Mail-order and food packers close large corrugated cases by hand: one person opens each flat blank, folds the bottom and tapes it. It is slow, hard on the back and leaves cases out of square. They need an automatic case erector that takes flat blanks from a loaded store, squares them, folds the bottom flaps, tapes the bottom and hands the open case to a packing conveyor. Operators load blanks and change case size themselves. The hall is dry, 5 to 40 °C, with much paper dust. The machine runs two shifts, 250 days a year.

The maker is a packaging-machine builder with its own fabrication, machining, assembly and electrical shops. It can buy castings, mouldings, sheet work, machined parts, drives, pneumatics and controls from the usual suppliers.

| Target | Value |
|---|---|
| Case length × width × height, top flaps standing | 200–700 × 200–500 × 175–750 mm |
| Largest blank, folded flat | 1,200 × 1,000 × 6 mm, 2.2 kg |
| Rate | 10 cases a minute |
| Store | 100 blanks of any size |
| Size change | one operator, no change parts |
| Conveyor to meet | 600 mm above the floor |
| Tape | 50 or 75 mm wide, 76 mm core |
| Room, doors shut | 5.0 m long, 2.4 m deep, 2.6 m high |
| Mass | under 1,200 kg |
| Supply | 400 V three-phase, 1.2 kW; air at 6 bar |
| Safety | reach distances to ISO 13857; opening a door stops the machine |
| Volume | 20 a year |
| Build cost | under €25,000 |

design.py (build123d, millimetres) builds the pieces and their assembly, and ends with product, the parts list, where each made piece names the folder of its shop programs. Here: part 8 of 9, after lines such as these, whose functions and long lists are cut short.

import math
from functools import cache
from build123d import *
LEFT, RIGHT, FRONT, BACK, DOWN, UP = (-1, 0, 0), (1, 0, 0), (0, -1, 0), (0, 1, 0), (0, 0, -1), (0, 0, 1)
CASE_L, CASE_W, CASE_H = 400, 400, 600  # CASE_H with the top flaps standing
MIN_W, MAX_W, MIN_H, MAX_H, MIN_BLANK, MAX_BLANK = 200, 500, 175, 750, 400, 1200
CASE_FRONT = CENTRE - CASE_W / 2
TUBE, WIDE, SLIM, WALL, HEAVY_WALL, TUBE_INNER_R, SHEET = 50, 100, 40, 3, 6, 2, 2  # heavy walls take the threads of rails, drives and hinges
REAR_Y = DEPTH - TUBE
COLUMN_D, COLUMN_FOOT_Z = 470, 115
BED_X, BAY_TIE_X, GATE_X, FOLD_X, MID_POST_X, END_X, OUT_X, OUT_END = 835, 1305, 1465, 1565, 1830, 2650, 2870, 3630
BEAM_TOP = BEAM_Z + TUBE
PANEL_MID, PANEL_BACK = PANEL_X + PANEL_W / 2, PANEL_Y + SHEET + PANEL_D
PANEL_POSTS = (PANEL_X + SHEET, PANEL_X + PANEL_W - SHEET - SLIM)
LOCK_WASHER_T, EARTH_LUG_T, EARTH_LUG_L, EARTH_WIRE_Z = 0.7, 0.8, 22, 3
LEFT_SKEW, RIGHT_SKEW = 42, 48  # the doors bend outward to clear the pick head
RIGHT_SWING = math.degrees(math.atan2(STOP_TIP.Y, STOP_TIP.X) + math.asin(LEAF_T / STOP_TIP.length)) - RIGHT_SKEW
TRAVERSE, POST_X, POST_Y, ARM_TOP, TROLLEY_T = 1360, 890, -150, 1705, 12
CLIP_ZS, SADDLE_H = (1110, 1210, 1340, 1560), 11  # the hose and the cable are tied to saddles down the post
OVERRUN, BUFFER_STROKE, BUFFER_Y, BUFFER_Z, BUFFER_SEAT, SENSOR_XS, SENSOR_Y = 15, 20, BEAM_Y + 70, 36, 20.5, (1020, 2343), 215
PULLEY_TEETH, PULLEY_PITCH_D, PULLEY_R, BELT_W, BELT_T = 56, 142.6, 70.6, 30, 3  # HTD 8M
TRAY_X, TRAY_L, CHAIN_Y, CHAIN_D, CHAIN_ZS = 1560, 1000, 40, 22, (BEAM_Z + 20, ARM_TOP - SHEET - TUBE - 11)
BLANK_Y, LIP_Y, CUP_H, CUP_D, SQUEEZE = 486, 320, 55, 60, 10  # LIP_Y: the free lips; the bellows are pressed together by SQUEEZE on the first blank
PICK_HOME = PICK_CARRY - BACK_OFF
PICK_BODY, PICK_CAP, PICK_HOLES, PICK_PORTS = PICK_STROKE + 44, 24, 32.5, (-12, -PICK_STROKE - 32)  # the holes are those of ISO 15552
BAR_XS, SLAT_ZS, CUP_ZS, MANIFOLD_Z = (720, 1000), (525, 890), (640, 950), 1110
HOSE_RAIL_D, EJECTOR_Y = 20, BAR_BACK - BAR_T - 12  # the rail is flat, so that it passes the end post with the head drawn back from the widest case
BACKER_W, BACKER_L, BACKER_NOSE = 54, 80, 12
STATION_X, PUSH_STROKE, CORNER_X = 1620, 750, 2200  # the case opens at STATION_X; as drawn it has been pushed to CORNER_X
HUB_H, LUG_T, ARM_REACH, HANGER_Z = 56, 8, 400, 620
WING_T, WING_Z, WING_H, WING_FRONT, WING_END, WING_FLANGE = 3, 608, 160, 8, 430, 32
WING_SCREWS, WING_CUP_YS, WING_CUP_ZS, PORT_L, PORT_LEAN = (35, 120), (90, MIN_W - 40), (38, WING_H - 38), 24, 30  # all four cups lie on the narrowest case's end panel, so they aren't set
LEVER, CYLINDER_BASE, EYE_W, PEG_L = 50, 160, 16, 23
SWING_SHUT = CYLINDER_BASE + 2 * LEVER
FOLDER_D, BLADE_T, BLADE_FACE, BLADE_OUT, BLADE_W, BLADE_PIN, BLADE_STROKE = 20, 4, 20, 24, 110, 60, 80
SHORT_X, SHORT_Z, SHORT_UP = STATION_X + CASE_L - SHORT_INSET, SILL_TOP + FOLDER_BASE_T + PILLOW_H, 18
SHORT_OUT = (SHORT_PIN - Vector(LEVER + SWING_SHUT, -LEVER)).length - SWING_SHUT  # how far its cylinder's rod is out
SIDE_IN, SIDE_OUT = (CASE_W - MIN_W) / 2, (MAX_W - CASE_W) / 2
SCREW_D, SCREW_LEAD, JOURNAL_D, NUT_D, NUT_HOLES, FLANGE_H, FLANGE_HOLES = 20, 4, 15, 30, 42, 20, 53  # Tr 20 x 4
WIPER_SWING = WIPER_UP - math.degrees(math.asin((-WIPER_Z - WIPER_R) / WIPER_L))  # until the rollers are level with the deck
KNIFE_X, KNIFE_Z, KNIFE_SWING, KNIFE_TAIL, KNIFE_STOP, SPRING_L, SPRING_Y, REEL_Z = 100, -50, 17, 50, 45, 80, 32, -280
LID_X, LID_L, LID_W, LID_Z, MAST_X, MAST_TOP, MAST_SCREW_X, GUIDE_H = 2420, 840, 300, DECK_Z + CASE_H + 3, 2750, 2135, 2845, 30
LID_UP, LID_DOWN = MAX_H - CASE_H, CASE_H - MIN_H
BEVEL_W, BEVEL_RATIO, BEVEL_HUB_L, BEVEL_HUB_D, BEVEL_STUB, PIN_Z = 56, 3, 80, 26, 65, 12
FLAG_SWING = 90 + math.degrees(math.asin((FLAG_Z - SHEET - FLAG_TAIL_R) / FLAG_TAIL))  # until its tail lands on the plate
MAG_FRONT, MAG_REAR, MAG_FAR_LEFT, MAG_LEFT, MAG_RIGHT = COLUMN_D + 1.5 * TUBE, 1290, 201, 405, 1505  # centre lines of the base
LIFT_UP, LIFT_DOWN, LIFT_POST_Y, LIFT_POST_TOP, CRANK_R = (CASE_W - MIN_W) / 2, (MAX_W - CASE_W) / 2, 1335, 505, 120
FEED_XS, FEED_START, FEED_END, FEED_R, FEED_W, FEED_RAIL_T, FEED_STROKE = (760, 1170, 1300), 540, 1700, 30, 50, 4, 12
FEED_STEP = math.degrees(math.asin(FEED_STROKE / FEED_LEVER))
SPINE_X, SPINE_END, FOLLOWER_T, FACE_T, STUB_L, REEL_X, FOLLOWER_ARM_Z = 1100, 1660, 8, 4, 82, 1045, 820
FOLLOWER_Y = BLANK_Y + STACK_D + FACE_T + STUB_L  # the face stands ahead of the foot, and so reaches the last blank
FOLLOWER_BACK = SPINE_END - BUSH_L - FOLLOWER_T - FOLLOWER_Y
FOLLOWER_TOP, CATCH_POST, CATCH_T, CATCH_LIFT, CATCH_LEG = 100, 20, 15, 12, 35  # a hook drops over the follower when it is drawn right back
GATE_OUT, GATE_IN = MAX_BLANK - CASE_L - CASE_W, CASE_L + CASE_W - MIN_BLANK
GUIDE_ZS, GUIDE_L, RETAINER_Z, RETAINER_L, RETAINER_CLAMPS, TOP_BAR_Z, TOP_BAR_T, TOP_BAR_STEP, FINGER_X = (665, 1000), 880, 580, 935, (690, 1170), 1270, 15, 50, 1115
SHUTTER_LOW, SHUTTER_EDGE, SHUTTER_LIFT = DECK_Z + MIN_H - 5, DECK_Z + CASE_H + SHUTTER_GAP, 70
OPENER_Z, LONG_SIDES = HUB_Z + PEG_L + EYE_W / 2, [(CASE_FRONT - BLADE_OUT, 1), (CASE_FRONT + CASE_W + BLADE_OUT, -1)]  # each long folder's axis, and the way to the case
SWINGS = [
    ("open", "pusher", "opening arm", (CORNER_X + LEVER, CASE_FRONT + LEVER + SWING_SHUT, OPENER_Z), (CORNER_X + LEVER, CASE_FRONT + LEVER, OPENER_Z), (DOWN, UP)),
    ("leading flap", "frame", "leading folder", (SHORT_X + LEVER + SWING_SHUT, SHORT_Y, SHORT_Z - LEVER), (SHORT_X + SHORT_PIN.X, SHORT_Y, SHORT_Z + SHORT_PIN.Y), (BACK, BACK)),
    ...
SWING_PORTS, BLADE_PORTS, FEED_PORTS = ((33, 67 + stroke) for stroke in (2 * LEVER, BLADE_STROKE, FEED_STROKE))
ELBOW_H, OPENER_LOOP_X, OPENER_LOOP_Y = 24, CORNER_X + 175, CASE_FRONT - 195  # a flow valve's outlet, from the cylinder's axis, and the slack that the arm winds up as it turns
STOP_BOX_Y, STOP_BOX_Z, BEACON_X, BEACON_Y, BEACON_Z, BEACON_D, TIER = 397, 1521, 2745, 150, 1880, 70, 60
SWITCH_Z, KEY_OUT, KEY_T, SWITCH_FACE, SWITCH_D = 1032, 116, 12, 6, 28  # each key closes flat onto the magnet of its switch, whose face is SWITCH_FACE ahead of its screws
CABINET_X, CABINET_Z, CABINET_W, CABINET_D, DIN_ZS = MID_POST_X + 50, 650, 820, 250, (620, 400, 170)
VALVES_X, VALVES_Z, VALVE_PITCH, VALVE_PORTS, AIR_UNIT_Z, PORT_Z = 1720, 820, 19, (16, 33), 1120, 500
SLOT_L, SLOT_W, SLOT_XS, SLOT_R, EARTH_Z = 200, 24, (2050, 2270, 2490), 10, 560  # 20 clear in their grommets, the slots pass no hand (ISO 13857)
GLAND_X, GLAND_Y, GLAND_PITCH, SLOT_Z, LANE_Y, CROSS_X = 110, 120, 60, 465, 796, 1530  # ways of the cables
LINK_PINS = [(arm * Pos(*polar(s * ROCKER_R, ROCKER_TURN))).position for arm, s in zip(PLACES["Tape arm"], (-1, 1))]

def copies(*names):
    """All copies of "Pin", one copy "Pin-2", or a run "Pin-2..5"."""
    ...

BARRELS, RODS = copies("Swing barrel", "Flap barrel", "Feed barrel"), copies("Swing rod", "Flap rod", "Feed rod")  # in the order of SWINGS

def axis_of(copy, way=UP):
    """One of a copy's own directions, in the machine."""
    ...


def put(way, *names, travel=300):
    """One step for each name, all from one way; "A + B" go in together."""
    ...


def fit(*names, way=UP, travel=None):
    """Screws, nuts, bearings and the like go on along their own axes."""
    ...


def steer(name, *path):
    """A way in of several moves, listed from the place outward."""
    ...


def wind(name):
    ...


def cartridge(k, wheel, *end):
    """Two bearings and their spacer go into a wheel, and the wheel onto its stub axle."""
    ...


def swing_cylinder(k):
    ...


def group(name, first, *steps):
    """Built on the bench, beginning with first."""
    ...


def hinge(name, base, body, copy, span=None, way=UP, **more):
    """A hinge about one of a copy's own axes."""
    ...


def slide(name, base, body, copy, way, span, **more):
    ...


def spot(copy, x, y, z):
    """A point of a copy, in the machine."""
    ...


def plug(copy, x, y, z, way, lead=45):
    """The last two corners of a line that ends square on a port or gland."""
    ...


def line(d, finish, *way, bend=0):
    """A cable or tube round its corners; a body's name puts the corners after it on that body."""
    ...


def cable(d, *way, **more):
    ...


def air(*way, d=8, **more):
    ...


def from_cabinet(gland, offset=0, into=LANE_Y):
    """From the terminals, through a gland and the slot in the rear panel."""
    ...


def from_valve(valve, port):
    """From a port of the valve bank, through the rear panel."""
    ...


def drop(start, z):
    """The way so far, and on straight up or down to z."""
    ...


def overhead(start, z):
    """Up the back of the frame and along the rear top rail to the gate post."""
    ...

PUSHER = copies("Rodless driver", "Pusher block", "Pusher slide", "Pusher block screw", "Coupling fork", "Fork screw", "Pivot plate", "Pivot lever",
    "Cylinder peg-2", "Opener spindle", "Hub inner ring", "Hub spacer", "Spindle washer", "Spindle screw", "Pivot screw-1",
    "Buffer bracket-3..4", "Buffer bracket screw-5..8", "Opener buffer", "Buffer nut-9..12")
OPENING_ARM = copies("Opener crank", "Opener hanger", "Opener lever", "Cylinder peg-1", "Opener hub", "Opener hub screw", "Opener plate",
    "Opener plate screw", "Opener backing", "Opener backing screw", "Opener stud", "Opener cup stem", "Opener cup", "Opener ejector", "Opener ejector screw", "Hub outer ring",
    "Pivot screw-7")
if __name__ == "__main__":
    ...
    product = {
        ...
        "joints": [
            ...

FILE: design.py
            # Cup bars, stop slide, pivot plate, folder base and fingers, filler leaf, retainers, follower arm and top bar are set by hand and clamped; they have no joints here
            slide("push", "frame", "pusher", "Rodless driver-1", RIGHT, [STATION_X - CORNER_X, STATION_X + PUSH_STROKE - CORNER_X]),
            hinge("open", "pusher", "opening arm", "Opener hub-1", [-90, 0], after={"push": STATION_X - CORNER_X}),
            hinge("trailing flap", "frame", "trailing folder", "Kicker blade-1", [0, 90]),
            hinge("leading flap", "frame", "leading folder", "Short arm-1", [-SHORT_UP, 90 - SHORT_UP], after={"front flap": -90, "rear flap": -90}),
            hinge("width crank", "frame", "width screw", "Width screw-1", [-SIDE_OUT * 360 / SCREW_LEAD, SIDE_IN * 360 / SCREW_LEAD], holds_by=["Width nut-1", "Width screw-1"]),
            hinge("second width screw", "frame", "second width screw", "Second width screw-1"),
            slide("near width", "frame", "near side", "Side bushing-1", BACK, [-SIDE_OUT, SIDE_IN]),
            slide("far width", "frame", "far side", "Side bushing-3", BACK, [-SIDE_IN, SIDE_OUT]),
            hinge("front flap", "near side", "front long folder", "Folding bar-1", [-90, 0]),
            hinge("rear flap", "far side", "rear long folder", "Folding bar-2", [-90, 0]),
            hinge("near belt", "near side", "near drive", "Side drive pulley-1", way=DOWN), hinge("near idler", "near side", "near idler", "Side idler-1", way=DOWN),
            hinge("far belt", "far side", "far drive", "Side drive pulley-2"), hinge("far idler", "far side", "far idler", "Side idler-2"),
            # The passing case moves the tape head's arms and blade, and the flag
            hinge("tape arms", "frame", "front tape arm", "Tape arm-1", [-WIPER_SWING, 0], holds_by="load"),
            hinge("tape link", "front tape arm", "tape link", "Tape link-1"), hinge("rear tape arm", "frame", "rear tape arm", "Tape arm-2"),
            hinge("front tape roller", "front tape arm", "front tape roller", "Tape roller-1"), hinge("rear tape roller", "rear tape arm", "rear tape roller", "Tape roller-2"),
            hinge("tape blade", "frame", "tape blade", "Tape blade-1", [-KNIFE_SWING, 0], holds_by="load"),
            hinge("tape roll", "frame", "tape roll", "Tape roll-1"),
            slide("top plate", "frame", "top plate", "Mast nut-1", UP, [-LID_DOWN, LID_UP]),
            hinge("top plate wheel", "frame", "mast wheel", "Wheel shaft-1", [travel * 360 / SCREW_LEAD / BEVEL_RATIO for travel in (-LID_DOWN, LID_UP)], holds_by=copies("Mast nut-1", "Mast screw-1")),
            hinge("mast screw", "frame", "mast screw", "Mast screw-1", way=DOWN),
            hinge("case flag", "top plate", "case flag", "Case flag-1", [0, FLAG_SWING], holds_by="load"),
            hinge("lift crank", "frame", "lift screw 1", "Lift screw-1", [-LIFT_DOWN * 360 / SCREW_LEAD, LIFT_UP * 360 / SCREW_LEAD], DOWN, holds_by=copies("Lift nut-1", "Lift screw-1")),
            *[hinge(f"lift screw {k}", "frame", f"lift screw {k}", f"Lift screw-{k}", way=DOWN) for k in (2, 3, 4)],
            slide("table lift", "frame", "magazine table", "Lift nut-1", UP, [-LIFT_DOWN, LIFT_UP]),
            hinge("stack feed", "magazine table", "feed shaft", "Feed shaft-2", [0, FEED_STEP]),
            hinge("feed idler", "magazine table", "feed idler", "Feed shaft-1"),
            slide("follower", "magazine table", "follower", "Follower bushing-1", BACK, [MAG_FRONT + SLIM / 2 + LUG_T - FOLLOWER_Y, FOLLOWER_BACK], after={"follower catch": CATCH_LIFT}),
            hinge("follower catch", "magazine table", "follower catch", "Follower catch-1", [0, CATCH_LIFT], DOWN, holds_by="hand"),
            hinge("gate crank", "frame", "gate screw", "Gate screw-1", [-GATE_OUT * 360 / SCREW_LEAD, GATE_IN * 360 / SCREW_LEAD], DOWN, holds_by=copies("Gate nut-1", "Gate screw-1")),
            slide("gate", "frame", "gate", "Gate nut-1", RIGHT, [-GATE_OUT, GATE_IN]),
            slide("shutter", "frame", "shutter", "Shutter curtain-1", UP, [MIN_H - CASE_H, SHUTTER_LIFT], holds_by=copies("Shutter lock-1", "Shutter case-1")),
            *[hinge(f"{name} barrel", base, f"{name} barrel", f"Pivot screw-{k}") for k, (name, base, *_) in enumerate(SWINGS, 1)],
            *[slide(f"{name} stroke", f"{name} barrel", f"{name} rod", f"Rod end-{k}", axis_of(f"Rod end-{k}"), span)
              for k, ((name, *_), span) in enumerate(zip(SWINGS, [[0, 2 * LEVER], [-SHORT_OUT, 2 * LEVER - SHORT_OUT], [0, BLADE_STROKE], *[[-BLADE_STROKE, 0]] * 2, [0, FEED_STROKE]]), 1)],
            slide("stack", "magazine table", "stack", "Blank stack-1", (0, 1, 1), [0, 1100], loose=True, after={"follower catch": CATCH_LIFT, "follower": FOLLOWER_BACK, "shutter": SHUTTER_LIFT}),
            slide("taped case", "frame", "taped case", "Case-2", RIGHT, [0, 1400], loose=True),
            slide("folded case", "frame", "folded case", "Case-1", RIGHT, [0, 2000], loose=True, after={"taped case": 1400, "tape arms": -WIPER_SWING, "tape blade": -KNIFE_SWING, "case flag": FLAG_SWING}),
        ],

        "stops": [
            {"joint": "left door", "at": 0, "between": ["Left door-1", "Door buffer-1"]}, {"joint": "left door", "at": 180 - LEFT_SKEW, "between": copies("Door screw-1", "Hinge screw-1")},
            {"joint": "right door", "at": 0, "between": ["Right door-1", "Door buffer-3"]}, {"joint": "right door", "at": RIGHT_SWING, "between": ["Right door-1", "Door stop-1"]},
            {"joint": "outfeed door", "at": 0, "between": ["Outfeed door-1", "Door buffer-5"]}, {"joint": "outfeed door", "at": 180, "between": copies("Door screw-19", "Hinge screw-19")},
            *[{"joint": "cabinet door", "at": angle, "between": ["Cabinet door-1", "Cabinet-1"]} for angle in (0, 90)],
            {"joint": "traverse", "at": -OVERRUN, "between": ["Trolley plate-1", "Carriage buffer-1"]}, {"joint": "traverse", "at": TRAVERSE + OVERRUN, "between": ["Trolley plate-1", "Carriage buffer-2"]},
            {"joint": "traverse", "at": -OVERRUN, "between": ["Skid plate-1", "Carriage buffer-3"]}, {"joint": "traverse", "at": TRAVERSE + OVERRUN, "between": ["Skid plate-1", "Carriage buffer-4"]},
            {"joint": "open", "at": 0, "between": ["Opener lever-1", "Opener buffer-1"]}, {"joint": "open", "at": -90, "between": ["Opener lever-1", "Opener buffer-2"]},
            {"joint": "pick", "at": PICK_HOME, "between": ["Head plate-1", "Stop plunger-1"]},
            {"joint": "near width", "at": -SIDE_OUT, "between": copies("Side bushing-1", "Width collar-1")}, {"joint": "near width", "at": SIDE_IN, "between": copies("Side bushing-1", "Width collar-2")},
            {"joint": "far width", "at": SIDE_OUT, "between": copies("Side bushing-3", "Width collar-3")}, {"joint": "far width", "at": -SIDE_IN, "between": copies("Side bushing-3", "Width collar-4")},
            {"joint": "top plate", "at": -LID_DOWN, "between": copies("Mast nut-1", "Wheel beam-1")}, {"joint": "top plate", "at": LID_UP, "between": ["Mast foot-1", "Mast screw-1"]},
            {"joint": "table lift", "at": -LIFT_DOWN, "between": copies("Lift nut-1", "Lift collar-1")}, {"joint": "table lift", "at": LIFT_UP, "between": copies("Lift nut-1", "Lift collar-2")},
            *[{"joint": "follower catch", "at": angle, "between": copies("Follower catch-1", "Catch stop-1")} for angle in (0, CATCH_LIFT)],
            *[{"joint": "tape arms", "at": angle, "between": ["Tape arm-1", "Tape head-1"]} for angle in (-WIPER_SWING, 0)],
            *[{"joint": "tape blade", "at": angle, "between": ["Tape blade-1", "Tape head-1"]} for angle in (-KNIFE_SWING, 0)],
            *[{"joint": "case flag", "at": angle, "between": ["Case flag-1", "Top plate-1"]} for angle in (0, FLAG_SWING)],
            {"joint": "gate", "at": -GATE_OUT, "between": copies("Gate bushing-2", "Gate collar-1")}, {"joint": "gate", "at": GATE_IN, "between": copies("Gate bushing-2", "Gate collar-2")},
        ],
        "bends": [[cup, "Blank stack-1"] for cup in copies("Pick cup")],
        "springs": [{"copy": spring, "from": [body, spot(spring, 0, 0, 0)], "to": ["frame", spot(spring, SPRING_L, 0, 0)]} for spring, body in zip(copies("Tape spring"), ("tape link", "tape blade"))],
        "loops": [
            *[{"between": [f"{name} rod", arm], "at": pin, "axis": sides[1]} for name, base, arm, rear, pin, sides in SWINGS],
            {"between": ["tape link", "rear tape arm"], "at": LINK_PINS[1], "axis": FRONT},
        ],
        "couples": [
            # The toothed belt is open, with both ends in the carriage's clamp, and the side belts are laced; each is drawn as one smooth band
            {"follows": "drive pulley", "drive": "traverse", "ratio": -360 / (math.pi * PULLEY_PITCH_D), "between": ["Drive pulley-1", "Belt clamp plate-1"], "belt": "Toothed belt-1"},
            {"follows": "idler pulley", "drive": "drive pulley", "between": ["Idler pulley-1", "Drive pulley-1"], "belt": "Toothed belt-1"},
            {"follows": "second width screw", "drive": "width crank", "between": copies("Width sprocket-2", "Width sprocket-1"), "belt": "Width chain-1"},
            {"follows": "near width", "drive": "width crank", "ratio": SCREW_LEAD / 360, "between": ["Width nut-1", "Width screw-1"], "unit": True},
            {"follows": "far width", "drive": "width crank", "ratio": -SCREW_LEAD / 360, "between": ["Width nut-3", "Far width screw-1"], "unit": True},
            {"follows": "near idler", "drive": "near belt", "between": ["Side idler-1", "Side drive pulley-1"], "belt": "Side belt-1"},
            {"follows": "far idler", "drive": "far belt", "between": ["Side idler-2", "Side drive pulley-2"], "belt": "Side belt-2"},
            {"follows": "mast screw", "drive": "top plate wheel", "ratio": BEVEL_RATIO, "between": ["Bevel output-1", "Bevel input-1"], "unit": True},
            {"follows": "top plate", "drive": "mast screw", "ratio": SCREW_LEAD / 360, "between": copies("Mast nut-1", "Mast screw-1"), "unit": True},
            *[{"follows": f"lift screw {k}", "drive": "lift crank", "between": copies(f"Lift sprocket-{k}", "Lift sprocket-1"), "belt": "Lift chain-1"} for k in (2, 3, 4)],
            {"follows": "table lift", "drive": "lift crank", "ratio": SCREW_LEAD / 360, "between": copies("Lift nut-1", "Lift screw-1"), "unit": True},
            *[{"follows": "feed idler", "drive": "stack feed", "between": [f"Feed pulley-{k}", f"Feed pulley-{k + 3}"], "belt": f"Feed belt-{k}"} for k in (1, 2, 3)],
            {"follows": "gate", "drive": "gate crank", "ratio": SCREW_LEAD / 360, "between": copies("Gate nut-1", "Gate screw-1"), "unit": True},
        ],
        "drives": [
            {"joint": "traverse", "by": ["Carriage gearmotor-1", "Carriage drive shaft-1"], "rated": 440, "peak": 880, "speed": 1040, "brake": True},
            {"joint": "pick", "by": ["Pick cylinder-1", "Pick piston rod-1"], "rated": 380, "peak": 440, "speed": 400},
            {"joint": "carry stop", "by": ["Stop cylinder-1", "Stop plunger-1"], "rated": 620, "peak": 690, "speed": 200},  # it holds against the pick cylinder's pull, which drives it in when it is vented
            {"joint": "push", "by": ["Rodless cylinder-1", "Rodless driver-1"], "rated": 240, "peak": 270, "speed": 365},  # throttled to the side belts' speed
            {"joint": "near belt", "by": ["Near gearmotor-1", "Gear hub-1"], "rated": 17.5, "peak": 35, "speed": 420},
            {"joint": "far belt", "by": ["Far gearmotor-1", "Gear hub-2"], "rated": 17.5, "peak": 35, "speed": 420},
            *[{"joint": swing[0], "by": [barrel, rod], "rated": rated, "peak": peak, "speed": speed}  # rated where the lever is at its worst
              for swing, barrel, rod, (rated, peak, speed) in zip(SWINGS, BARRELS, RODS, ((19, 31, 130), (19, 31, 300), (8.7, 26, 300), (8.7, 26, 180), (8.7, 26, 180)))],
            {"joint": "stack feed", "by": ["Feed barrel-1", "Feed rod-1"], "rated": 24, "peak": 27, "speed": 60},
        ],
        # Rails: 400 V three-phase, 6 A, from the mains through the isolator; 24 V DC, 5 A, from the power supply (2.4 A used); air at 5.5 bar, 200 L/min, from the air unit.
        # Carriage motor (1.6 A, 3.2 A peak) and its brake: inverter and its brake output, 7 x 1.5 mm2; encoder: controller's counter, screened 8 x 0.25 mm2.
        # Side belt motors (0.65 A each): a motor breaker set to that current and a contactor each, 4 x 1.5 mm2. Two more contactors in series feed all three motors.
        # Valve bank, dump valve, pick valve, the stop cylinder's valve (by the pick valve's cable), both ejectors and beacon: controller's outputs, 0.5 mm2 cores.
        # Reed switches, vacuum switches, carriage sensors, buttons and selector: controller's inputs; the display: its serial port and 24 V.
        # The long folders' middle reed switches send the short folders back when the long flaps have come in by 15 degrees.
        # Both emergency stops and the three door switches: two channels to the safety relay, which drops the two contactors, the inverter's torque and the dump valve.
        "cables": [
            # Lines are tied to the frame every 300 mm; the ties, the cable chain's links and the single cores in the cabinet aren't drawn
            # Mains, earth, and the looms in the cabinet
            cable(13, *from_cabinet(0, -3)[:3], (*from_cabinet(0, -3)[2][:2], 7), (from_cabinet(0, -3)[2][0], 1600, 7)),
            line(5, "#7fae2a plastic", *drop(from_cabinet(0, 7, REAR_Y - LOCK_WASHER_T - EARTH_WIRE_Z), EARTH_Z), spot("Earth lug-1", -EARTH_LUG_L, 0, EARTH_WIRE_Z)),  # earth to the frame
            line(5, "#7fae2a plastic", spot("Terminal row-1", 580, 30, 22), spot("Terminal row-1", 580, 110, 22), spot("Cabinet-1", 720, 290, 110), spot("Cabinet-1", 770, 150, 150), "cabinet door", *plug("Cabinet door-1", 740, 280, 0, DOWN, 40)),  # and to the door
            *[cable(6, spot(a, 20, -low, 25), spot(a, 20, -low - 45, 25), spot(b, 30, high + 45, 25), spot(b, 30, high, 25)) for a, low, b, high in (
                ("Power supply-1", 62.5, "Safety relay-1", 50), ("Motor breaker-2", 45, "Contactor-1", 40), ("Inverter-1", 80, "Contactor-4", 40))],
            *[cable(6, spot(a, 20, high, 25), spot(a, 20, high + 70, 25), spot(b, 20, high + 70, 25), spot(b, 20, top, 25)) for a, high, b, top in (("Isolator-1", 40, "Breaker-1", 45), ("Breaker-2", 45, "Power supply-1", 62.5))],
            *[cable(8, spot(a, 22, -low, 22), spot(a, 22, DIN_ZS[2] - DIN_ZS[1] + 30, 22)) for a, low in (("Controller-1", 47.5), ("Safety relay-1", 50), ("Contactor-2", 40), ("Contactor-3", 40))],
            cable(10, spot("Isolator-1", 22, -40, 22), spot("Isolator-1", 22, -100, 22), spot("Isolator-1", -45, -100, 22), spot("Terminal row-1", -45, 100, 22), spot("Terminal row-1", 22, 100, 22), spot("Terminal row-1", 22, 30, 22)),

            # Motors
            *[cable(d, *drop(from_cabinet(1, offset), BEAM_TOP + 185 + 4 * offset), (2434 + offset, LANE_Y, BEAM_TOP + 185 + 4 * offset), spot("Carriage gearmotor-1", -126 + offset, -50 - 4 * offset, 200)) for d, offset in ((11, -4), (6, 6))],
            cable(9, *drop(from_cabinet(2, -5), 240), (2520, 740, 240), (2790, 740, 240), (2790, 66, 240), (3575, 66, 240), (3575, 66, 600), "near side", (3450, 70, 850), spot("Near gearmotor-1", -85, -66, 150)),
            cable(9, *drop(from_cabinet(2, 5), 252), (3575, LANE_Y, 252), (3575, LANE_Y, 600), "far side", (3450, 790, 850), spot("Far gearmotor-1", -85, 66, 150)),

            # Console, stops, door switches and beacon
            cable(11, *overhead(from_cabinet(9, -4), 1470), (CROSS_X, LANE_Y, 1600), (CROSS_X, 535, 1600), (CROSS_X, 535, 1855), (CROSS_X - 12, -220, 1855), (CROSS_X - 12, -290, 1800), (PANEL_MID, -295, 1780), (PANEL_MID, -325, 1700), spot("Display-1", 0, 56, -30)),
            *[cable(5, spot("Display-1", 10 * k - 30, -56, -34), spot("Display-1", 10 * k - 30, -88, -34), spot("Display-1", 10 * k - 30, -88, -85), *plug(f"Contact block-{k}", 0, 0, 38, UP, 44)) for k in range(1, 6)],
            cable(6, *plug("Contact block-4", 0, -10, 38, UP), (PANEL_POSTS[0] - 50, -272, 1200), (PANEL_POSTS[0] - 50, -272, SWITCH_Z), spot("Door switch-1", SWITCH_D - SWITCH_FACE, 0, 50)),
            cable(6, *plug("Contact block-4", 0, 10, 38, UP, 60), (PANEL_POSTS[1] + 90, -257, 1200), (PANEL_POSTS[1] + 90, -257, SWITCH_Z), spot("Door switch-2", SWITCH_D - SWITCH_FACE, 0, 50)),
            cable(6, *overhead(from_cabinet(10, -5), 1456), (CROSS_X, 405, 1456), (CROSS_X - 130, 412, 1482), (60, 412, 1482), (60, STOP_BOX_Y, STOP_BOX_Z - 85), (-36, STOP_BOX_Y, STOP_BOX_Z - 85), spot("Stop box gland-1", 0, 0, 0)),
            cable(6, *drop(from_cabinet(3, -6), 1470), (2715, LANE_Y, 1470), (2715, LANE_Y, 1820), (2715, BEACON_Y + 60, 1820), (BEACON_X, BEACON_Y, 1820), spot("Beacon-1", 0, 0, 15)),
            cable(6, *drop(from_cabinet(3, 6), 233), (2460, 725, 233), (2810, 725, 233), (2810, 56, 233), (2810, 56, SWITCH_Z + 50), (OUT_X + 50, 85, SWITCH_Z + 50), spot("Door switch-3", SWITCH_D - SWITCH_FACE, 0, 50)),

            # Sensors
            cable(4, *from_cabinet(8, 6, LANE_Y + 8), (CROSS_X + 15, LANE_Y + 8, SLOT_Z), (CROSS_X + 15, COLUMN_D - 6, SLOT_Z), *plug("Photocell-1", 17, 0, 6, RIGHT, 58)),
            cable(4, *from_cabinet(8, -6)[:3], (from_cabinet(8, -6)[2][0], 982, 580), (GATE_X + 60, 982, 580), (GATE_X + 60, 982, GUIDE_ZS[0] + SLIM / 2 + 6), *plug("Photocell-2", 17, 0, 6, RIGHT, 329)),
            cable(4, *from_cabinet(4)[:3], (from_cabinet(4)[2][0], 982, 110), (1445, 982, 110), "magazine table", (1445, 900, 350), (1445, BLANK_Y + 6, 350), *plug("Photocell-4", -17, 0, 6, LEFT, 28)),
            cable(4, *drop(from_cabinet(4, -6), 1464), (2715, LANE_Y, 1464), (2715, 494, 1464), (2800, 494, 1430), (2960, 494, 1430), (3250, 520, 1400), "top plate", (3250, 440, LID_Z + 22), *plug("Photocell-3", -17, 0, 6, LEFT, 70), bend=100),
            cable(4, *overhead(from_cabinet(10, 5), 1464), (CROSS_X, SENSOR_Y, 1464), *plug("Carriage sensor-1", 0, 0, -45, DOWN, 57)),
            cable(4, *drop(from_cabinet(4, 6), 1476), (2635, LANE_Y, 1476), (2635, SENSOR_Y, 1476), (2590, SENSOR_Y, 1494), *plug("Carriage sensor-2", 0, 0, -45, DOWN, 27)),
            cable(5, *drop(from_cabinet(5, -6), 240), (2130, 740, 240), (2130, 600, 240), *plug("Swing barrel-2", 17, 0, 100, RIGHT, 41)),
            cable(5, *drop(from_cabinet(6, -6), 232), (2180, 775, 232), (1650, 775, 232), (1650, 318, 232), (1542, 318, 232), *plug("Flap barrel-1", 17, 0, 100, RIGHT, 83)),
            cable(5, *drop(from_cabinet(5, 0), 232), (2340, 700, 232), (2683, 700, 232), (2683, 90, 232), "near side", (2683, 100, 380), *plug("Flap barrel-2", 17, 0, 100, RIGHT, 70)),
            cable(5, *drop(from_cabinet(5, 6), 246), (2340, 765, 246), (2683, 765, 246), "far side", (2683, 760, 380), *plug("Flap barrel-3", 17, 0, 100, RIGHT, 70)),
            cable(5, *drop(from_cabinet(6, 6), 1575), (2224, 620, 1575), (2224, 620, 1520), spot("Rodless cylinder-1", 99, -20, 20)),

            # Air supply and valve coils
            air((1700, 1600, 5), (1700, 1000, 5), (1568, 898, 400), (1568, 898, AIR_UNIT_Z), spot("Air unit-1", 88, 0, 36), d=10),
            air(*plug("Air unit-1", -88, 0, 36, LEFT, 64)[::-1], (1872, 898, 970), (VALVES_X, 887, 970), spot("Valve bank-1", 0, 74, 25), d=10),
            cable(9, *from_cabinet(7, -5)[:3], (from_cabinet(7, -5)[2][0], 982, 540), (1850, 982, 540), (1850, 890, 720), (1850, 890, VALVES_Z), spot("Valve bank-1", -78, 0, 28)),
            cable(5, *from_cabinet(7, 6)[:3], (from_cabinet(7, 6)[2][0], 982, 560), (1862, 982, 560), (1862, 982, AIR_UNIT_Z), *plug("Air unit-1", -50, 0, 62, UP, 58)),

            # Folders, pusher and stack feed
            *[air(*drop(from_valve(0, port), 246 + 12 * port), (1635, 730, 246 + 12 * port), (1635, 328, 246 + 12 * port), (x, 328, 246 + 12 * port), *plug("Flap barrel-1", 29, 0, z, RIGHT, 61), d=6)
              for port, (x, z) in enumerate(zip((1517, 1555), BLADE_PORTS))],
            *[air(*drop(from_valve(1, port), 260), (1830, 750 - 8 * port, 260), (x, 750 - 8 * port, 260), (x, 600, 260), *plug("Swing barrel-2", 29, 0, z, RIGHT, 34), d=6) for port, z in enumerate(SWING_PORTS) for x in [SHORT_X + LEVER + SWING_SHUT - z]],
            *[air(*drop(from_valve(2, port), 248), (1780, 712 - 8 * port, 248), (2660 - 8 * port, 712 - 8 * port, 248), (2660 - 8 * port, 100 + 8 * port, 248), (2696, 100 + 8 * port, 248), "near side", *[(2696, 115, 400)] * port,
                  *plug("Flap barrel-2", 29, 0, z, RIGHT), d=6) for port, z in enumerate(BLADE_PORTS)],
            *[air(*drop(from_valve(3, port), 236), (1780, 756 - 8 * port, 236), (2696, 756 - 8 * port, 236), "far side", *[(2696, 745, 400)] * port, *plug("Flap barrel-3", 29, 0, z, RIGHT), d=6) for port, z in enumerate(BLADE_PORTS)],
            *[air(*drop(from_valve(4, port), 1590), (x, LANE_Y - 14 * port, 1590), (x, 660, 1590), *plug("Rodless cylinder-1", side * (PUSH_STROKE / 2 + 88), -32, 20, FRONT, 70)) for port, (side, x) in enumerate(((-1, 1680), (1, 2588)))],
            *[air(from_valve(6, port)[0], (*from_valve(6, port)[0][:2], 120), (from_valve(6, port)[0][0], 1420 + 14 * port, 120), (900, 1420 + 14 * port, 120), "magazine table", *plug("Feed barrel-1", 29, 0, z, RIGHT, 110), d=6)
              for port, z in enumerate(FEED_PORTS)],
            line(1, "stainless steel", "magazine table", spot("Spring reel-1", 0, -36.5, 53.5), "follower", spot("Follower-1", REEL_X - SPINE_X, -9, 0)),  # the spring's strip draws the follower up to the stack

            # Opening arm: its lines hang in a loop behind the case, ahead of the fixed cables. The cylinder's hoses leave its elbow flow valves sideways, above the crank and the top plate; the ejector's lines go round the shock absorbers
            *[air(*drop(from_valve(5, port), 1440), (1900, lane, 1440), (1900, lane, 950), "pusher", *[(CORNER_X + 120, lane, z) for z in (950, 1290, OPENER_Z - ELBOW_H)], (CORNER_X + 120, y, OPENER_Z - ELBOW_H), "open barrel",
                  *plug("Swing barrel-1", ELBOW_H, 5.5, z, BACK, 20), d=6, bend=150) for port, (lane, y, z) in enumerate(zip((LANE_Y - 14, LANE_Y - 21), (507, 373), SWING_PORTS))],
            cable(5, *drop(from_cabinet(6, 0, LANE_Y + 8), 1410), (1920, LANE_Y + 8, 1410), *[(1920, LANE_Y - 35, z) for z in (1200, 950)], "pusher", *[(CORNER_X + 140, LANE_Y - 35, z) for z in (950, 1290, OPENER_Z)], (CORNER_X + 140, 440, OPENER_Z), "open barrel",
                  *plug("Swing barrel-1", 0, 17, 100, BACK, 20), bend=150),  # the cylinder's reed switches
            *[line(d, finish, *start, (1880, LANE_Y - 28, 1425), (1880, LANE_Y - 28, 950), "pusher", *[(OPENER_LOOP_X, LANE_Y - 28, z) for z in (950, 1320, 1440)], (OPENER_LOOP_X, OPENER_LOOP_Y - d, 1440), (CORNER_X - 145, OPENER_LOOP_Y - d, 1420),
                   "opening arm", (CORNER_X - 85, 300, 1377 + d), (CORNER_X - 85, 530 - 4 * d, 1377 + d), *end, bend=150)
              for d, finish, start, end in ((8, "#2f6cc0 plastic", drop(from_valve(7, 1), 1425), ((CORNER_X - 90, 495, 1139), *plug("Opener ejector-1", -61, 0, 13, LEFT, 60))),
                                            (5, "dark grey rubber", drop(from_cabinet(8), 1425), plug("Opener ejector-1", 0, 0, 40, UP, 35)))],
            *[air("opening arm", *plug("Opener ejector-1", 10 * k - 45, -11, 12, FRONT, 33)[::-1], (end.X, 560, 1230), (end.X, y, 1200), (end.X, y, lead.Z), lead, end, bend=40)
              for k, y in zip(range(1, 5), (640, 630, 650, 620)) for lead, end in [plug(f"Opener cup stem-{k}", PORT_L, 0, 9, RIGHT, 48 if k < 3 else 10)]],

            # Carriage: a cable chain brings air and a multicore to the post
            air(*overhead(from_valve(7, 0), 1478), (CROSS_X, 400, 1478), (1480, CHAIN_Y, 1478), (TRAY_X - 20, CHAIN_Y, CHAIN_ZS[0]), (TRAY_X + 60, CHAIN_Y, CHAIN_ZS[0]), d=10),
            cable(9, *overhead(from_cabinet(9, 6), 1446), (CROSS_X, 400, 1446), (1470, CHAIN_Y - 10, 1446), (TRAY_X - 20, CHAIN_Y - 10, CHAIN_ZS[0]), (TRAY_X + 60, CHAIN_Y - 6, CHAIN_ZS[0])),
            line(CHAIN_D, "black plastic", (TRAY_X + 60, CHAIN_Y, CHAIN_ZS[0]), (TRAY_X + 80, CHAIN_Y, CHAIN_ZS[0]), "carriage", *[(TRAY_X + 220, CHAIN_Y, z) for z in CHAIN_ZS], (POST_X + TUBE, CHAIN_Y, CHAIN_ZS[1]), bend=66),
            air("carriage", (POST_X + TUBE, CHAIN_Y - 4, CHAIN_ZS[1]), (POST_X - SADDLE_H - 5.5, CHAIN_Y - 4, CHAIN_ZS[1]), (POST_X - SADDLE_H - 5.5, -118, 1620), (POST_X - SADDLE_H - 5.5, -118, 1000), (868, -126, 895), *plug("Pick valve-1", 0, -14, 14, FRONT, 90), d=10),
            cable(6.5, "carriage", (POST_X + TUBE, CHAIN_Y + 4, CHAIN_ZS[1]), (POST_X - SADDLE_H - 14, CHAIN_Y + 4, CHAIN_ZS[1]), (POST_X - SADDLE_H - 4, -130, 1630), (POST_X - SADDLE_H - 4, -130, 1150), *plug("Junction gland-1", 0, 0, 22, UP, 70),
                  spot("Junction box-1", -50, 50, 35), spot("Junction box-1", -45, 12, 25)),
            cable(5, "carriage", spot("Junction box-1", -50, -12, 25), spot("Junction box-1", -50, -45, 35), spot("Junction gland-3", 0, 0, 0), spot("Junction gland-3", 0, 0, 50), (868, -265, 820), *plug("Pick valve-1", -38, 0, 12, LEFT, 32)),
            cable(4, "carriage", spot("Junction box-1", -60, 12, 25), spot("Junction box-1", -50, 42, 35), spot("Junction gland-4", 0, 0, 60), (780, -200, 900), *plug("Pick cylinder-1", -18.5, 0, -300, LEFT, 55)),
            cable(5, "carriage", spot("Junction box-1", -25, 12, 25), spot("Junction box-1", -20, 50, 35), spot("Junction gland-2", 0, 0, 100), (850, -150, 1180), (820, -60, 1000), "pick head", (845, 110, 1220), *plug("Pick ejector-1", 0, 0, 40, UP, 50), bend=150),
            *[air("carriage", *plug("Pick valve-1", 12 * side, 6, 20, UP, 50)[::-1], *plug("Pick cylinder-1", -18, -34, z, LEFT, 38), d=6) for side, z in zip((1, -1), PICK_PORTS)],
            *[line(4, finish, "carriage", *plug("Pick valve-1", u, -14, 6, FRONT, 90)[::-1], (875, -130 + u / 2, 885), (878, -85, 915), (POST_X + 27 - x, -70, 900), *plug("Stop cylinder-1", x, 0, -BACKER_L - 18, DOWN, 40))
              for finish, u, x in (("#2f6cc0 plastic", 14, 10), ("dark grey rubber", -12, -10))],
            air("carriage", *plug("Pick valve-1", 12, -14, 15, FRONT, 90)[::-1], (858, -114, 895), (862, -106, 1000), (850, -40, 1180), "pick head", (690, 130, 1190), *plug("Pick ejector-1", -61, 0, 13, LEFT, 90), bend=60),
            *[air("pick head", spot("Pick ejector-1", 14 * k - 35, -11, 12), *way, *plug(f"Pick cup stem-{k}", 0, 0, -42, DOWN, 50), bend=200) for k, way in enumerate((
                ((824, 135, 1150), (690, 165, 1150), (720, 170, 1330), (930, 170, 1330), (925, 160, 1000), (745, 150, 990), (735, 150, 700)),
                ((838, 150, 1130), (850, 160, 990)),
                ((852, 135, 1145), (1080, 165, 1160), (1150, 165, 1260), (1040, 160, 1270), (940, 150, 1020), (1040, 150, 860)),
                ((866, 135, 1140), (1100, EJECTOR_Y, 1140), (1330, EJECTOR_Y, 1140), (1440, EJECTOR_Y, 1260), (1300, EJECTOR_Y, 1280), (1220, EJECTOR_Y, 1190), (1100, 150, 1000))), 1)],
        ],
        "order": [
            # The frame is welded, then stood on its feet
            {"put": ["Front rail-1"]},
            *put(UP, "Cross member-1..4", "Rear rail", "Bay tie", "Sill", "Bay rail", "Column front post", "Column rear post"), *put(DOWN, "Column foot", "Foot block-1..7", "Castor plate"), *fit("Foot end plate"),
            *put(UP, "Folder beam", "Kicker stand", "Kicker anchor", "Deck post", "Deck bearer"),
            *put(UP, "Column lid", "Gate post", "Header", "Top tie", "End post", "Rear end post", "Rear post", "Cabinet post", "Rear top rail", "Rear tie", "End tie", "Top beam", "Beam tie"),
            *put(UP, "Rodless beam", "End top tie", "Outfeed entry post", "Outfeed exit post", "Rear entry post", "Rear exit post", "Front apron", "Rear apron", "Cross member-5"),
            *put(FRONT, "Post infill", "Buffer lug", "Panel strut", "Panel post", "Right panel post", "Panel rail"), *put(UP, "Upper strut"), *put(BACK, "Right stack guide-1", "Guide riser-2", "Right stack guide-2", "Shutter post"), *put(RIGHT, "Top bar stay"), *put(LEFT, "Right retainer"),
            *put(DOWN, "Foot nut-1..7", "Foot stem-1..7 + Foot pad-1..7", "Castor fork + Castor wheel"), *fit("Castor bolt", "Frame bolt"),
            *[step for k in (1, 2) for step in (group(f"steady {k}", f"Steady bracket-{k}", *put(DOWN, f"Steady stem-{k} + Steady pad-{k}"), *fit(f"Lock nut-{k}")), *put(DOWN, f"@steady {k}"))],
            *fit("Steady bracket screw"),

            # Short flap folders
            *[swing_cylinder(k) for k in (2, 3, 4, 5)],
            group("short folder", "Short arm", *fit("Short shaft", travel=150), *put(UP, "Short paddle"), *put(BACK, "Short lever", "Pillow block-2 + Pillow ring-2"), *put(FRONT, "Pillow block-1 + Pillow ring-1")),
            group("leading folder", "Folder base", *put(DOWN, "Folder cheek"), *put(UP, "Short anchor", "@short folder"), *fit(*copies("Pillow screw", "Pillow ring screw")), *put(BACK, "@cylinder 2"),
                  *fit("Pivot screw-2 + Pivot screw-8", "Paddle finger", "Finger pivot screw", "Finger lever")),
            *put(UP, "@leading folder", travel=450), *fit("Folder lever"),
            group("kicker", "Long lever-3", *fit("Kicker shaft", travel=150), *put(RIGHT, "Kicker blade"), *put(FRONT, "@cylinder 3"), *fit("Pivot screw-9")),
            *fit("Blade bush-5..6", way=DOWN, travel=30), *put(UP, "@kicker"), *fit("Pivot screw-17..18", travel=120), *fit("Pivot screw-3"),

            # Long flap folders
            *[step for k in (1, 2) for step in (
                group(f"entry stub {k}", f"Long shaft-{2 * k - 1}", *put(RIGHT, f"Long arm-{3 * k - 2}", f"Long arm-{3 * k - 1}", travel=150)), group(f"exit stub {k}", f"Long shaft-{2 * k}", *put(LEFT, f"Long lever-{k}", f"Long arm-{3 * k}", travel=150)),
                group(f"blade {k}", f"Folding bar-{k}", *put(DOWN, f"@entry stub {k}", f"@exit stub {k}")),
                group(f"long folder {k}", f"Long beam-{k}", *put(UP, f"Long stand-{2 * k - 1}..{2 * k}", f"Long anchor-{k}"), *put(DOWN, f"Beam glide-{k}"), *fit(f"Glide screw-{2 * k - 1}..{2 * k}"), *put(UP, f"Flap plough-{k}"), *fit(f"Plough screw-{2 * k - 1}..{2 * k}"),
                      *fit(f"Blade bush-{2 * k - 1}..{2 * k}", way=DOWN), *put(UP, f"@cylinder {k + 3}", f"@blade {k}"), *fit(f"Pivot screw-{2 * k + 11}..{2 * k + 12}", travel=40), *fit(f"Pivot screw-{k + 3} + Pivot screw-{k + 9}", travel=40)),
                *put(UP, f"@long folder {k}", travel=450))],

            # Pusher and opening arm
            *[step for k in (1, 2) for step in (group(f"pusher guide {k}", f"Pusher shaft-{k}", *put(LEFT, f"Pusher block-{2 * k}", f"Pusher block-{2 * k - 1}", travel=750)), *put(DOWN, f"@pusher guide {k}"))],
            *put(DOWN, "Shaft shim-1..2", travel=50), *fit("Pusher shaft screw", travel=90), *put(DOWN, "Rodless cylinder + Rodless driver", "Pusher slide"), *fit("Rodless screw", travel=60), *fit("Pusher block screw", "Coupling fork", "Fork screw"),
            group("pivot", "Pivot plate", *put(DOWN, "Cylinder peg-2", "Opener spindle", "Buffer bracket-3..4"), *fit("Buffer bracket screw-5..8"), *fit("Opener buffer", "Buffer nut-9..12", travel=85)), swing_cylinder(1),
            group("hub", "Opener hub", *put(UP, "Hub inner ring-1 + Hub outer ring-1"), *put(DOWN, "Hub spacer", "Hub inner ring-2 + Hub outer ring-2")),
            group("opener", "Opener crank", *put(UP, "Opener hanger", "Opener lever", "Cylinder peg-1", "@hub"), *fit("Opener hub screw"), *put(UP, "@pivot"), *fit("Spindle washer", "Spindle screw", travel=90),
                  steer("@cylinder 1", (30, 0, 0), (0, 120, 0), (300, 0, 0)), *fit("Pivot screw-1", "Pivot screw-7", "Opener ejector", "Opener ejector screw", travel=50)),
            steer("@opener", (0, 0, -15), (0, -900, 0)), *[steer(f"Pivot lever-{k}", (0, 0, -26), (-200, 0, 0)) for k in (1, 2)],
            group("pushing plate", "Opener plate", *put(LEFT, "Opener stud", "Opener backing"), *fit("Opener backing screw", "Opener cup stem + Opener cup")),
            steer("@pushing plate", (30, 0, 0), (0, -900, 0)), *fit("Opener plate screw"),

            # Carriage and its drive; the blocks are slid aside for the screws below them
            *put(FRONT, "Top rail + Top block"), steer("Lower rail", (0, 10, 0), (0, 0, 80), (0, -300, 0)), *fit("Rail screw-7..32", "Track washer", "Track screw"),
            *[{**step, "aside": {block: (400, 0, 0) for block in copies("Top block")}} for step in fit("Rail screw-1..6")],
            group("carriage", "Carriage post", *put(DOWN, "Skid plate"), *put(UP, "Post lid"), *put(BACK, "Carriage arm", "Carriage neck"), *put(DOWN, "Trolley plate", "Roller stud + Track roller"), *fit("Roller nut")),
            *[group(f"sensor {k}", f"Sensor bracket-{k}", *fit(f"Carriage sensor-{k}", travel=60), *fit(f"Lock nut-{2 * k + 1}..{2 * k + 2}")) for k in (1, 2)], *put(BACK, "@sensor 1", "@sensor 2", travel=80), *fit("Sensor bracket screw", travel=80),
            *put(UP, "Buffer bracket-1..2"), *fit("Buffer bracket screw-1..4"), *fit("Carriage buffer-1 + Carriage buffer-3..4", travel=120), *fit("Buffer nut-1..2 + Buffer nut-5..8", travel=85),
            steer("@carriage", (0, 0, 100), (-100, 0, 0), (0, -700, 0)), *put(UP, "Belt clamp"), *fit("Block screw-1..4", "Block screw-5..8"),
            *put(FRONT, "Chain tray", travel=80), *fit("Chain tray screw"), *put(UP, "Idler bracket", "Drive plate"), *fit("Drive plate screw"),
            cartridge(1, "Idler pulley", *fit("End washer-1", "End screw-1")), *put(BACK, "@cartridge 1", "Drive pillar", travel=100), *fit("Axle screw-1", "Pillar screw-1 + Pillar screw-3 + Pillar screw-5 + Pillar screw-7"),
            *fit("Drive bearing + Drive bearing ring", "Drive bearing screw"), *fit("Carriage buffer-2", travel=120), *fit("Buffer nut-3..4", travel=85),
            group("drive", "Motor plate", *put(BACK, "Carriage gearmotor + Carriage drive shaft"), *fit("Gearmotor bolt"), *put(FRONT, "Drive pulley"), *fit("Drive set screw-2", travel=25)),
            *put(BACK, "@drive", travel=130), *fit("Drive set screw-1"), *fit("Pillar screw-2 + Pillar screw-4 + Pillar screw-6 + Pillar screw-8", travel=230),
            wind("Toothed belt"), *put(BACK, "Belt clamp plate", travel=100), *fit("Belt clamp screw"),

            # Pick head
            *[group(f"sleeve {k}", f"Bushing sleeve-{k}", *fit(f"Pick bushing-{2 * k - 1}..{2 * k}", travel=50)) for k in (1, 2)],
            group("pick unit", "Guide plate", *put(LEFT, "Nose plate"), *fit("Nose plate screw"), *put(FRONT, "@sleeve 1", "@sleeve 2"), *fit("Sleeve screw"), *put(FRONT, "Pick cylinder + Pick piston rod"),
                  *fit("Pick cylinder screw", "Piston back nut", "Pick valve", "Pick valve screw")),
            group("cup frame", "Head plate", *put(BACK, "Rod yoke"), *put(DOWN, "Cup slat-1"), *put(UP, "Cup slat-2")),
            group("pick head", {"put": ["@cup frame"]}, *put(BACK, "Cup bar"), *put(FRONT, "Hose rail"), *fit("Bar lever", "Hose rail screw", "Hose rail plug", "Pick cup stem + Pick cup", "Pick cup nut", travel=50),
                  *fit("Pick ejector", "Pick ejector screw"), *put(FRONT, "Pick rod"), *fit("Pick rod screw"), *put(FRONT, "@pick unit", travel=500), *fit("Piston nut", travel=70)),
            *put(BACK, "@pick head", travel=900), *fit("Guide plate screw"),
            group("carry stop", "Stop slide", *put(RIGHT, "Stop cylinder + Stop plunger"), *fit("Stop cylinder screw", travel=70)), *put(LEFT, "@carry stop"), *fit("Stop slide lever"),
            *fit("Cable saddle-4..7", "Junction box", "Junction box screw", "Junction gland", "Junction lid", "Junction lid screw"),

            # Side belts, deck and tape head
            *[step for k, side, way in ((1, "Near", FRONT), (2, "Far", BACK)) for step in (
                cartridge(k + 1, f"Side idler-{k}", *put(DOWN, f"Idler sleeve-{k}")), group(f"side shaft {k}", f"Side drive shaft-{k}", *fit(f"Pulley key-{k}", f"Gearbox key-{k}")),
                group(f"{side} side", f"{side} belt housing", *put(UP, f"Jack block-{2 * k - 1}"), *put(DOWN, f"Belt floor-{k}", f"Jack block-{2 * k}"), *put((BACK, FRONT)[k - 1], f"Belt backing-{k}", f"Side drive pulley-{k}"),
                      *put(LEFT, f"@cartridge {k + 1}"), *fit(f"Jack collar-{2 * k - 1}..{2 * k}", f"Idler top screw-{k}", f"Idler foot screw-{k}", f"Jack screw-{2 * k - 1}..{2 * k}"),
                      *put(UP, f"@side shaft {k}", f"{side} gearmotor + Gear hub-{k}"), *fit(f"Gear hub washer-{k}", f"Gear hub screw-{k}"),
                      *fit(f"Side motor bolt-{4 * k - 3}..{4 * k}", travel=15), *fit(f"Steady housing-{k}", f"Steady housing screw-{3 * k - 2}..{3 * k}", f"Bearing spacer-{k + 3}"),
                      *fit(f"Inner ring-{k + 6} + Outer ring-{k + 6}", f"End washer-{k + 1}", f"End screw-{k + 1}"), wind(f"Side belt-{k}"), *put(way, f"{side} carrier"), *fit(f"Backing screw-{3 * k - 2}..{3 * k}"),
                      *put(way, f"Side bushing-{2 * k - 1}..{2 * k}"), *fit(f"Side bushing screw-{8 * k - 7}..{8 * k}")),
                *put(UP, f"@{side} side", travel=500), *fit(f"Long beam screw-{4 * k - 3}..{4 * k}", travel=70))],
            *put(UP, "Width collar", travel=100), *put(BACK, "Cross shaft", travel=900), *fit("Cross shaft screw", "Width bearing-1 + Width bearing-3", "Width bearing screw-1..2 + Width bearing screw-5..6", travel=50),
            # The right-hand halves pass the far carrier before its left-hand nuts are there
            *put(FRONT, "Width nut-1..2", travel=40), *fit("Width nut screw-1..4"), *put(BACK, "Journal collar-2", travel=20), *put(BACK, "Width screw", "Second width screw", travel=1000),
            *put(BACK, "Width coupling-1..2", "Width nut-3..4", travel=40), *fit("Width nut screw-5..8"), *put(BACK, "Far width screw", "Second far screw", travel=500),
            *put(BACK, "Width bearing-2 + Width bearing-4"), *fit("Width bearing screw-3..4 + Width bearing screw-7..8"),
            *put(BACK, "Width sprocket"), *fit("Width set screw"), wind("Width chain"), *put(FRONT, "Width counter"), *fit("Counter screw", "Loose crank", "Loose crank screw"),
            *put(UP, "Deck"), *put(DOWN, "Tape head rod", travel=60), *fit("Deck screw"),
            group("tape head", {"put": copies("Tape head", "Tape arm", "Tape link", "Tape blade", "Tape roller", "Tape roll")}, *[{"put": [spring], "in_place": "opened"} for spring in copies("Tape spring")]), *put(UP, "@tape head", travel=500),

            # Top plate
            group("mast", "Mast", *put(DOWN, "Mast foot"), *put(FRONT, "Flag lug")),
            group("wheel beam", "Wheel beam", *put(RIGHT, "Wheel lug"), *put(DOWN, "Bevel gearbox + Bevel output + Bevel input"), *fit("Gearbox screw"),
                  steer("Width coupling-3", (30, 0, 0), (0, 0, -100)), *fit("Mast bearing", "Mast bearing screw"), *put(RIGHT, "Wheel shaft", "Mast handwheel"), *fit("Handwheel pin-2")),
            group("top plate", "Top plate", *put(DOWN, "Top plate stud"), *put(UP, "@mast"), steer("Case flag", (10, 0, 0), (0, 0, -300)), steer("Pivot screw-20", (0, -30, 0), (0, 0, 100)),
                  *fit("Top plate nut", "Flag pad", "Photocell-3", "Photocell screw-5..6"),
                  *put(UP, "@wheel beam", "Mast guide-1", "Mast guide-2", "Mast screw", "Mast bracket", "Mast nut", travel=900), *fit("Mast nut screw", "Mast bracket screw", "Handwheel pin-1")),

            *put(RIGHT, "@top plate", travel=1400), steer("Guide washer-1..2", (0, 0, 20), (-80, 0, 0)), steer("Mast guide screw", (0, 0, 135), (-80, 0, 0)), steer("Guide washer-3..4", (0, 0, -20), (-80, 0, 0)), steer("Mast guide nut", (0, 0, -20), (-80, 0, 0)),

            # Magazine
            *put(BACK, "Guard washer-1..3", travel=12), steer("Filler leaf", (0, 4, 0), (110, 0, 0), (0, 300, 0)), *fit("Leaf screw"),
            group("nose", "Table nose", *put(BACK, "Nose ledge"), *fit("Photocell-4", "Photocell screw-7..8")), group("feed lever", "Feed lever", *fit("Feed clutch")), swing_cylinder(6),
            group("follower", "Follower", *put(FRONT, "Follower stub", "Follower face"), *put(BACK, "Follower bushing", "Follower arm", "Door handle-4"), *fit("Follower bushing screw", "Follower arm screw", "Follower handle screw"), *put(BACK, "Follower shaft", travel=1200)),
            group("table", "Table front tube", *put(UP, "Feed rail"), *put(DOWN, "Table rear tube"), *put(UP, "Table ear", "Table spine", "Follower stay", "Catch post"), *put(LEFT, "Cylinder peg-3", travel=60),
                  *fit("Lift nut", "Lift nut screw", "Feed bearing", "Backstop + Backstop ring", "Feed bearing screw", "Spring reel", "Spring reel screw"), *put(UP, "@feed lever", "Feed pulley-2 + Feed pulley-5"), *put(LEFT, "Feed shaft", travel=700),
                  *fit("Feed pulley-1 + Feed pulley-3..4 + Feed pulley-6", travel=100), *fit("Feed set screw"), wind("Feed belt"),
                  *put(LEFT, "@cylinder 6", travel=60), *fit("Pivot screw-6 + Pivot screw-12"), *put(UP, "@follower"), *fit("Follower shaft screw"), *put(FRONT, "@nose"), *fit("Table nose screw"),
                  *fit("Catch stop", "Follower catch", "Pivot screw-19")),
            group("crank", "Crank hub", *fit("Crank arm", "Crank handle")),
            group("magazine", "Magazine front rail", *put(BACK, "Magazine side rail", "Magazine rear rail", "Lift post"), *put(UP, "Lift post cap"),
                  *put(DOWN, "Foot block-8..9", "Foot nut-8..9", "Foot stem-8..9 + Foot pad-8..9"), *fit("Lift bearing-1..4", "Lift bearing screw-1..2", "Lift bearing screw-3..8"), *put(RIGHT, "@table", travel=1500), *put(LEFT, "Lift collar"),
                  *put(UP, "Lift screw", travel=450), *fit("Lift bearing-5", "Lift bearing screw-9..10"), *put(DOWN, "Lift sprocket"), *fit("Lift set screw"), wind("Lift chain"), *fit("Chain guide", "Chain guide screw"), *put(UP, "@crank"), *fit("Crank set screw")),

            # Magazine gate; the magazine is then pushed in under it
            *put(BACK, "Gate end plate"), *put(LEFT, "Gate far plate"), *fit("Gate plate screw"),
            group("retainers", "Retainer rod", *put(UP, "Retainer clamp-1", "Retainer clamp-2", travel=900), *fit("Thumb screw")),
            group("gate", "Gate upright", *put(LEFT, "Gate head"), *put(FRONT, "Gate lock lug"), *put(BACK, "Left stack guide-1"), *put(UP, "Guide riser-1", "Left stack guide-2"), *put(RIGHT, "Retainer lug", "@retainers"), *fit("Retainer screw", "Wing stop screw"),
                  *put(LEFT, "Gate bushing", "Gate nut"), *fit("Gate bushing screw", "Gate nut screw", "Guide handle", "Gate pad"), *put(FRONT, "Long scale", "Short scale-1", "Filler spacer", "Filler panel", "Flap guide"), *fit("Filler screw"),
                  *put(LEFT, "Gate shaft", travel=1400), *put(LEFT, "Gate collar-1"), *put(RIGHT, "Gate collar-2")),
            *put(BACK, "@gate", travel=1500), *put(UP, "Shaft shim-3..4", travel=50), *put(BACK, "Gate track"), *fit("Gate track screw", "Gate shaft screw"), *fit("Gate post screw", travel=90), *fit("Gate knob", "Gate bearing-2", "Gate bearing screw-3..4"), *put(LEFT, "Gate screw", travel=1450), *fit("Gate bearing-1", "Gate bearing screw-1..2"),
            *fit("Journal collar-1", way=DOWN), *put(BACK, "@magazine", travel=1500), *fit("Magazine bolt", travel=75),
            steer("Top bar", (50, 0, 0), (0, -50, 0)), *fit("Top bar lever"), *fit("Top bar clamp", travel=90), *put(BACK, "Top finger", travel=100), *fit("Finger screw", "Short scale-2", "Photocell-1..2", "Photocell screw-1..4"),
            steer("Shutter case + Shutter curtain", (0, 10, 0), (-1500, 0, 0)), *fit("Shutter screw", travel=50), *fit("Shutter lock"),
            group("hood", "Gate hood", *put(LEFT, "Hood cheek")), *put(BACK, "@hood", travel=500), *fit("Hood screw", "Hood foot screw"),

            # Panels and controls
            group("column cover", "Column cover", *fit("Column grommet", "Cable saddle-1..3", "Saddle screw", "Stop box", "Stop box screw", "Stop box nut", "Stop box gland", "Emergency stop-2")),
            *put(LEFT, "@column cover"), *fit("Column screw"),
            group("console", "Console plate", *put(FRONT, "Display + Display screen + Display key", "Stop legend", "Emergency stop-1", "Reset button", "Start button", "Stop button", "Mode switch"), *fit("Contact block", "Display screw")),
            group("centre panel", "Centre panel", *put(FRONT, "Panel stud"), *put(BACK, "Window"), *fit("Window screw", "Nut washer-1..10", "Pane nut-1..10"), *put(FRONT, "@console"), *fit("Console screw", "Panel nut-1..4")),
            *put(FRONT, "@centre panel"), *fit("Panel screw", "Panel stud nut"), *put(UP, "Top cover", "Wing spacer", "End wall"), *fit("Top cover screw", "Wing screw", "End wall screw", travel=40),
            *put(RIGHT, "Beacon bracket"), *fit("Beacon bracket screw"), *put(UP, "Beacon + Blue lens + Amber lens + Red lens"), *fit("Beacon screw"),
            group("rear panel", "Rear panel", *fit("Valve bank", "Air unit", "Air screw", "Panel nut-5..10", "Cable slot grommet")), *put(BACK, "@rear panel", "Rear pane", "Cabinet"), *fit("Rear panel screw", "Pane washer-6..11", "Rear pane screw", "Cabinet screw", "Earth washer", "Earth lug", "Earth screw"),
            steer("Side guard", (0, 360, 0), (0, 0, 1800)), *fit("Side guard screw-1..2", travel=400), *fit("Side guard screw-3..5"), *put(BACK, "Guard washer-4..5", "Upper rear pane", travel=500), *fit("Pane washer-1..5", "Upper pane screw"),
            group("power row", "DIN rail-1", *put(LEFT, "Isolator", *copies("Breaker", "Motor breaker"), "Power supply", "Inverter", travel=700)),
            group("control row", "DIN rail-2", *put(LEFT, "Controller", "Safety relay", *copies("Contactor"), travel=700)), group("terminals", "DIN rail-3", *put(LEFT, "Terminal row", travel=700)),
            *put(BACK, "@power row", "@control row", "@terminals"), *fit("End bracket", "DIN rail screw"), *put(BACK, "Cabinet door"), *fit("Cabinet pin", travel=60),
            *[group(f"tunnel {k}", f"Tunnel frame-{k}", *put(way, f"Tunnel rib-{2 * k - 1}..{2 * k}", f"Tunnel pane-{k}"),
                    *fit(*[f"{use}-{10 * k + first}..{10 * k + first + 9}" for use, first in (("Tunnel pane screw", -9), ("Nut washer", 1), ("Pane nut", 1))], travel=70)) for k, way in ((1, BACK), (2, FRONT))],
            *put(RIGHT, "@tunnel 1", "@tunnel 2"), *[steer(f"Tunnel screw-{k} + Rib screw-{4 * k - 3}..{4 * k}", (30, 0, 0), (0, y, 0)) for k, y in ((1, 100), (2, -100))],
            *fit("Door buffer", "Door stop", "Door switch"), *fit("Door switch screw", travel=150),

            # The work, and the doors
            {**steer("Blank stack", (0, 450, 0), (0, 0, 900)), "aside": {copy: (0, 680, 0) for copy in copies("Follower", "Follower stub", "Follower face", "Follower arm", "Follower arm screw", "Follower bushing", "Follower bushing screw", "Door handle-4", "Follower handle screw")}},
            {**steer("Case-1", (-230, 0, 0), (0, 0, 120), (0, -700, 0)), "aside": dict.fromkeys([*PUSHER, *OPENING_ARM, BARRELS[0], RODS[0], *copies("Rod end-1", "Rod nut-1")], (-260, 0, 0))},
            *put(RIGHT, "Case-2", travel=900),
            *[step for k, (door, first, last) in enumerate((("Left door", 1, 3), ("Right door", 4, 6), ("Outfeed door", 7, 8)), 1) for step in (
                group(door.lower(), door, *put(FRONT, f"Hinge leaf-{first}..{last} + Hinge flap-{first}..{last}"), *fit(f"Hinge backer-{first}..{last}", f"Door screw-{3 * first - 2}..{3 * last}", f"Handle plate-{k}", f"Door handle-{k}"),
                      *fit(f"Handle screw-{2 * k - 1}..{2 * k}", f"Door key-{k}", f"Door key screw-{2 * k - 1}..{2 * k}")),
                *put(FRONT, f"@{door.lower()}"))],
            *fit("Hinge screw"),
        ],
        "tools": [{"on": "Head plate-1", "at": [sum(BAR_XS) / 2, LIP_Y, sum(CUP_ZS) / 2], "payload_kg": 2.2}, {"on": "Opener plate-1", "at": [CORNER_X, CASE_FRONT + sum(WING_CUP_YS) / 2, WING_Z + WING_H / 2], "payload_kg": 2.2}],
        "spec": {"grams": 900000, "volts": 400, "watts": 1200},
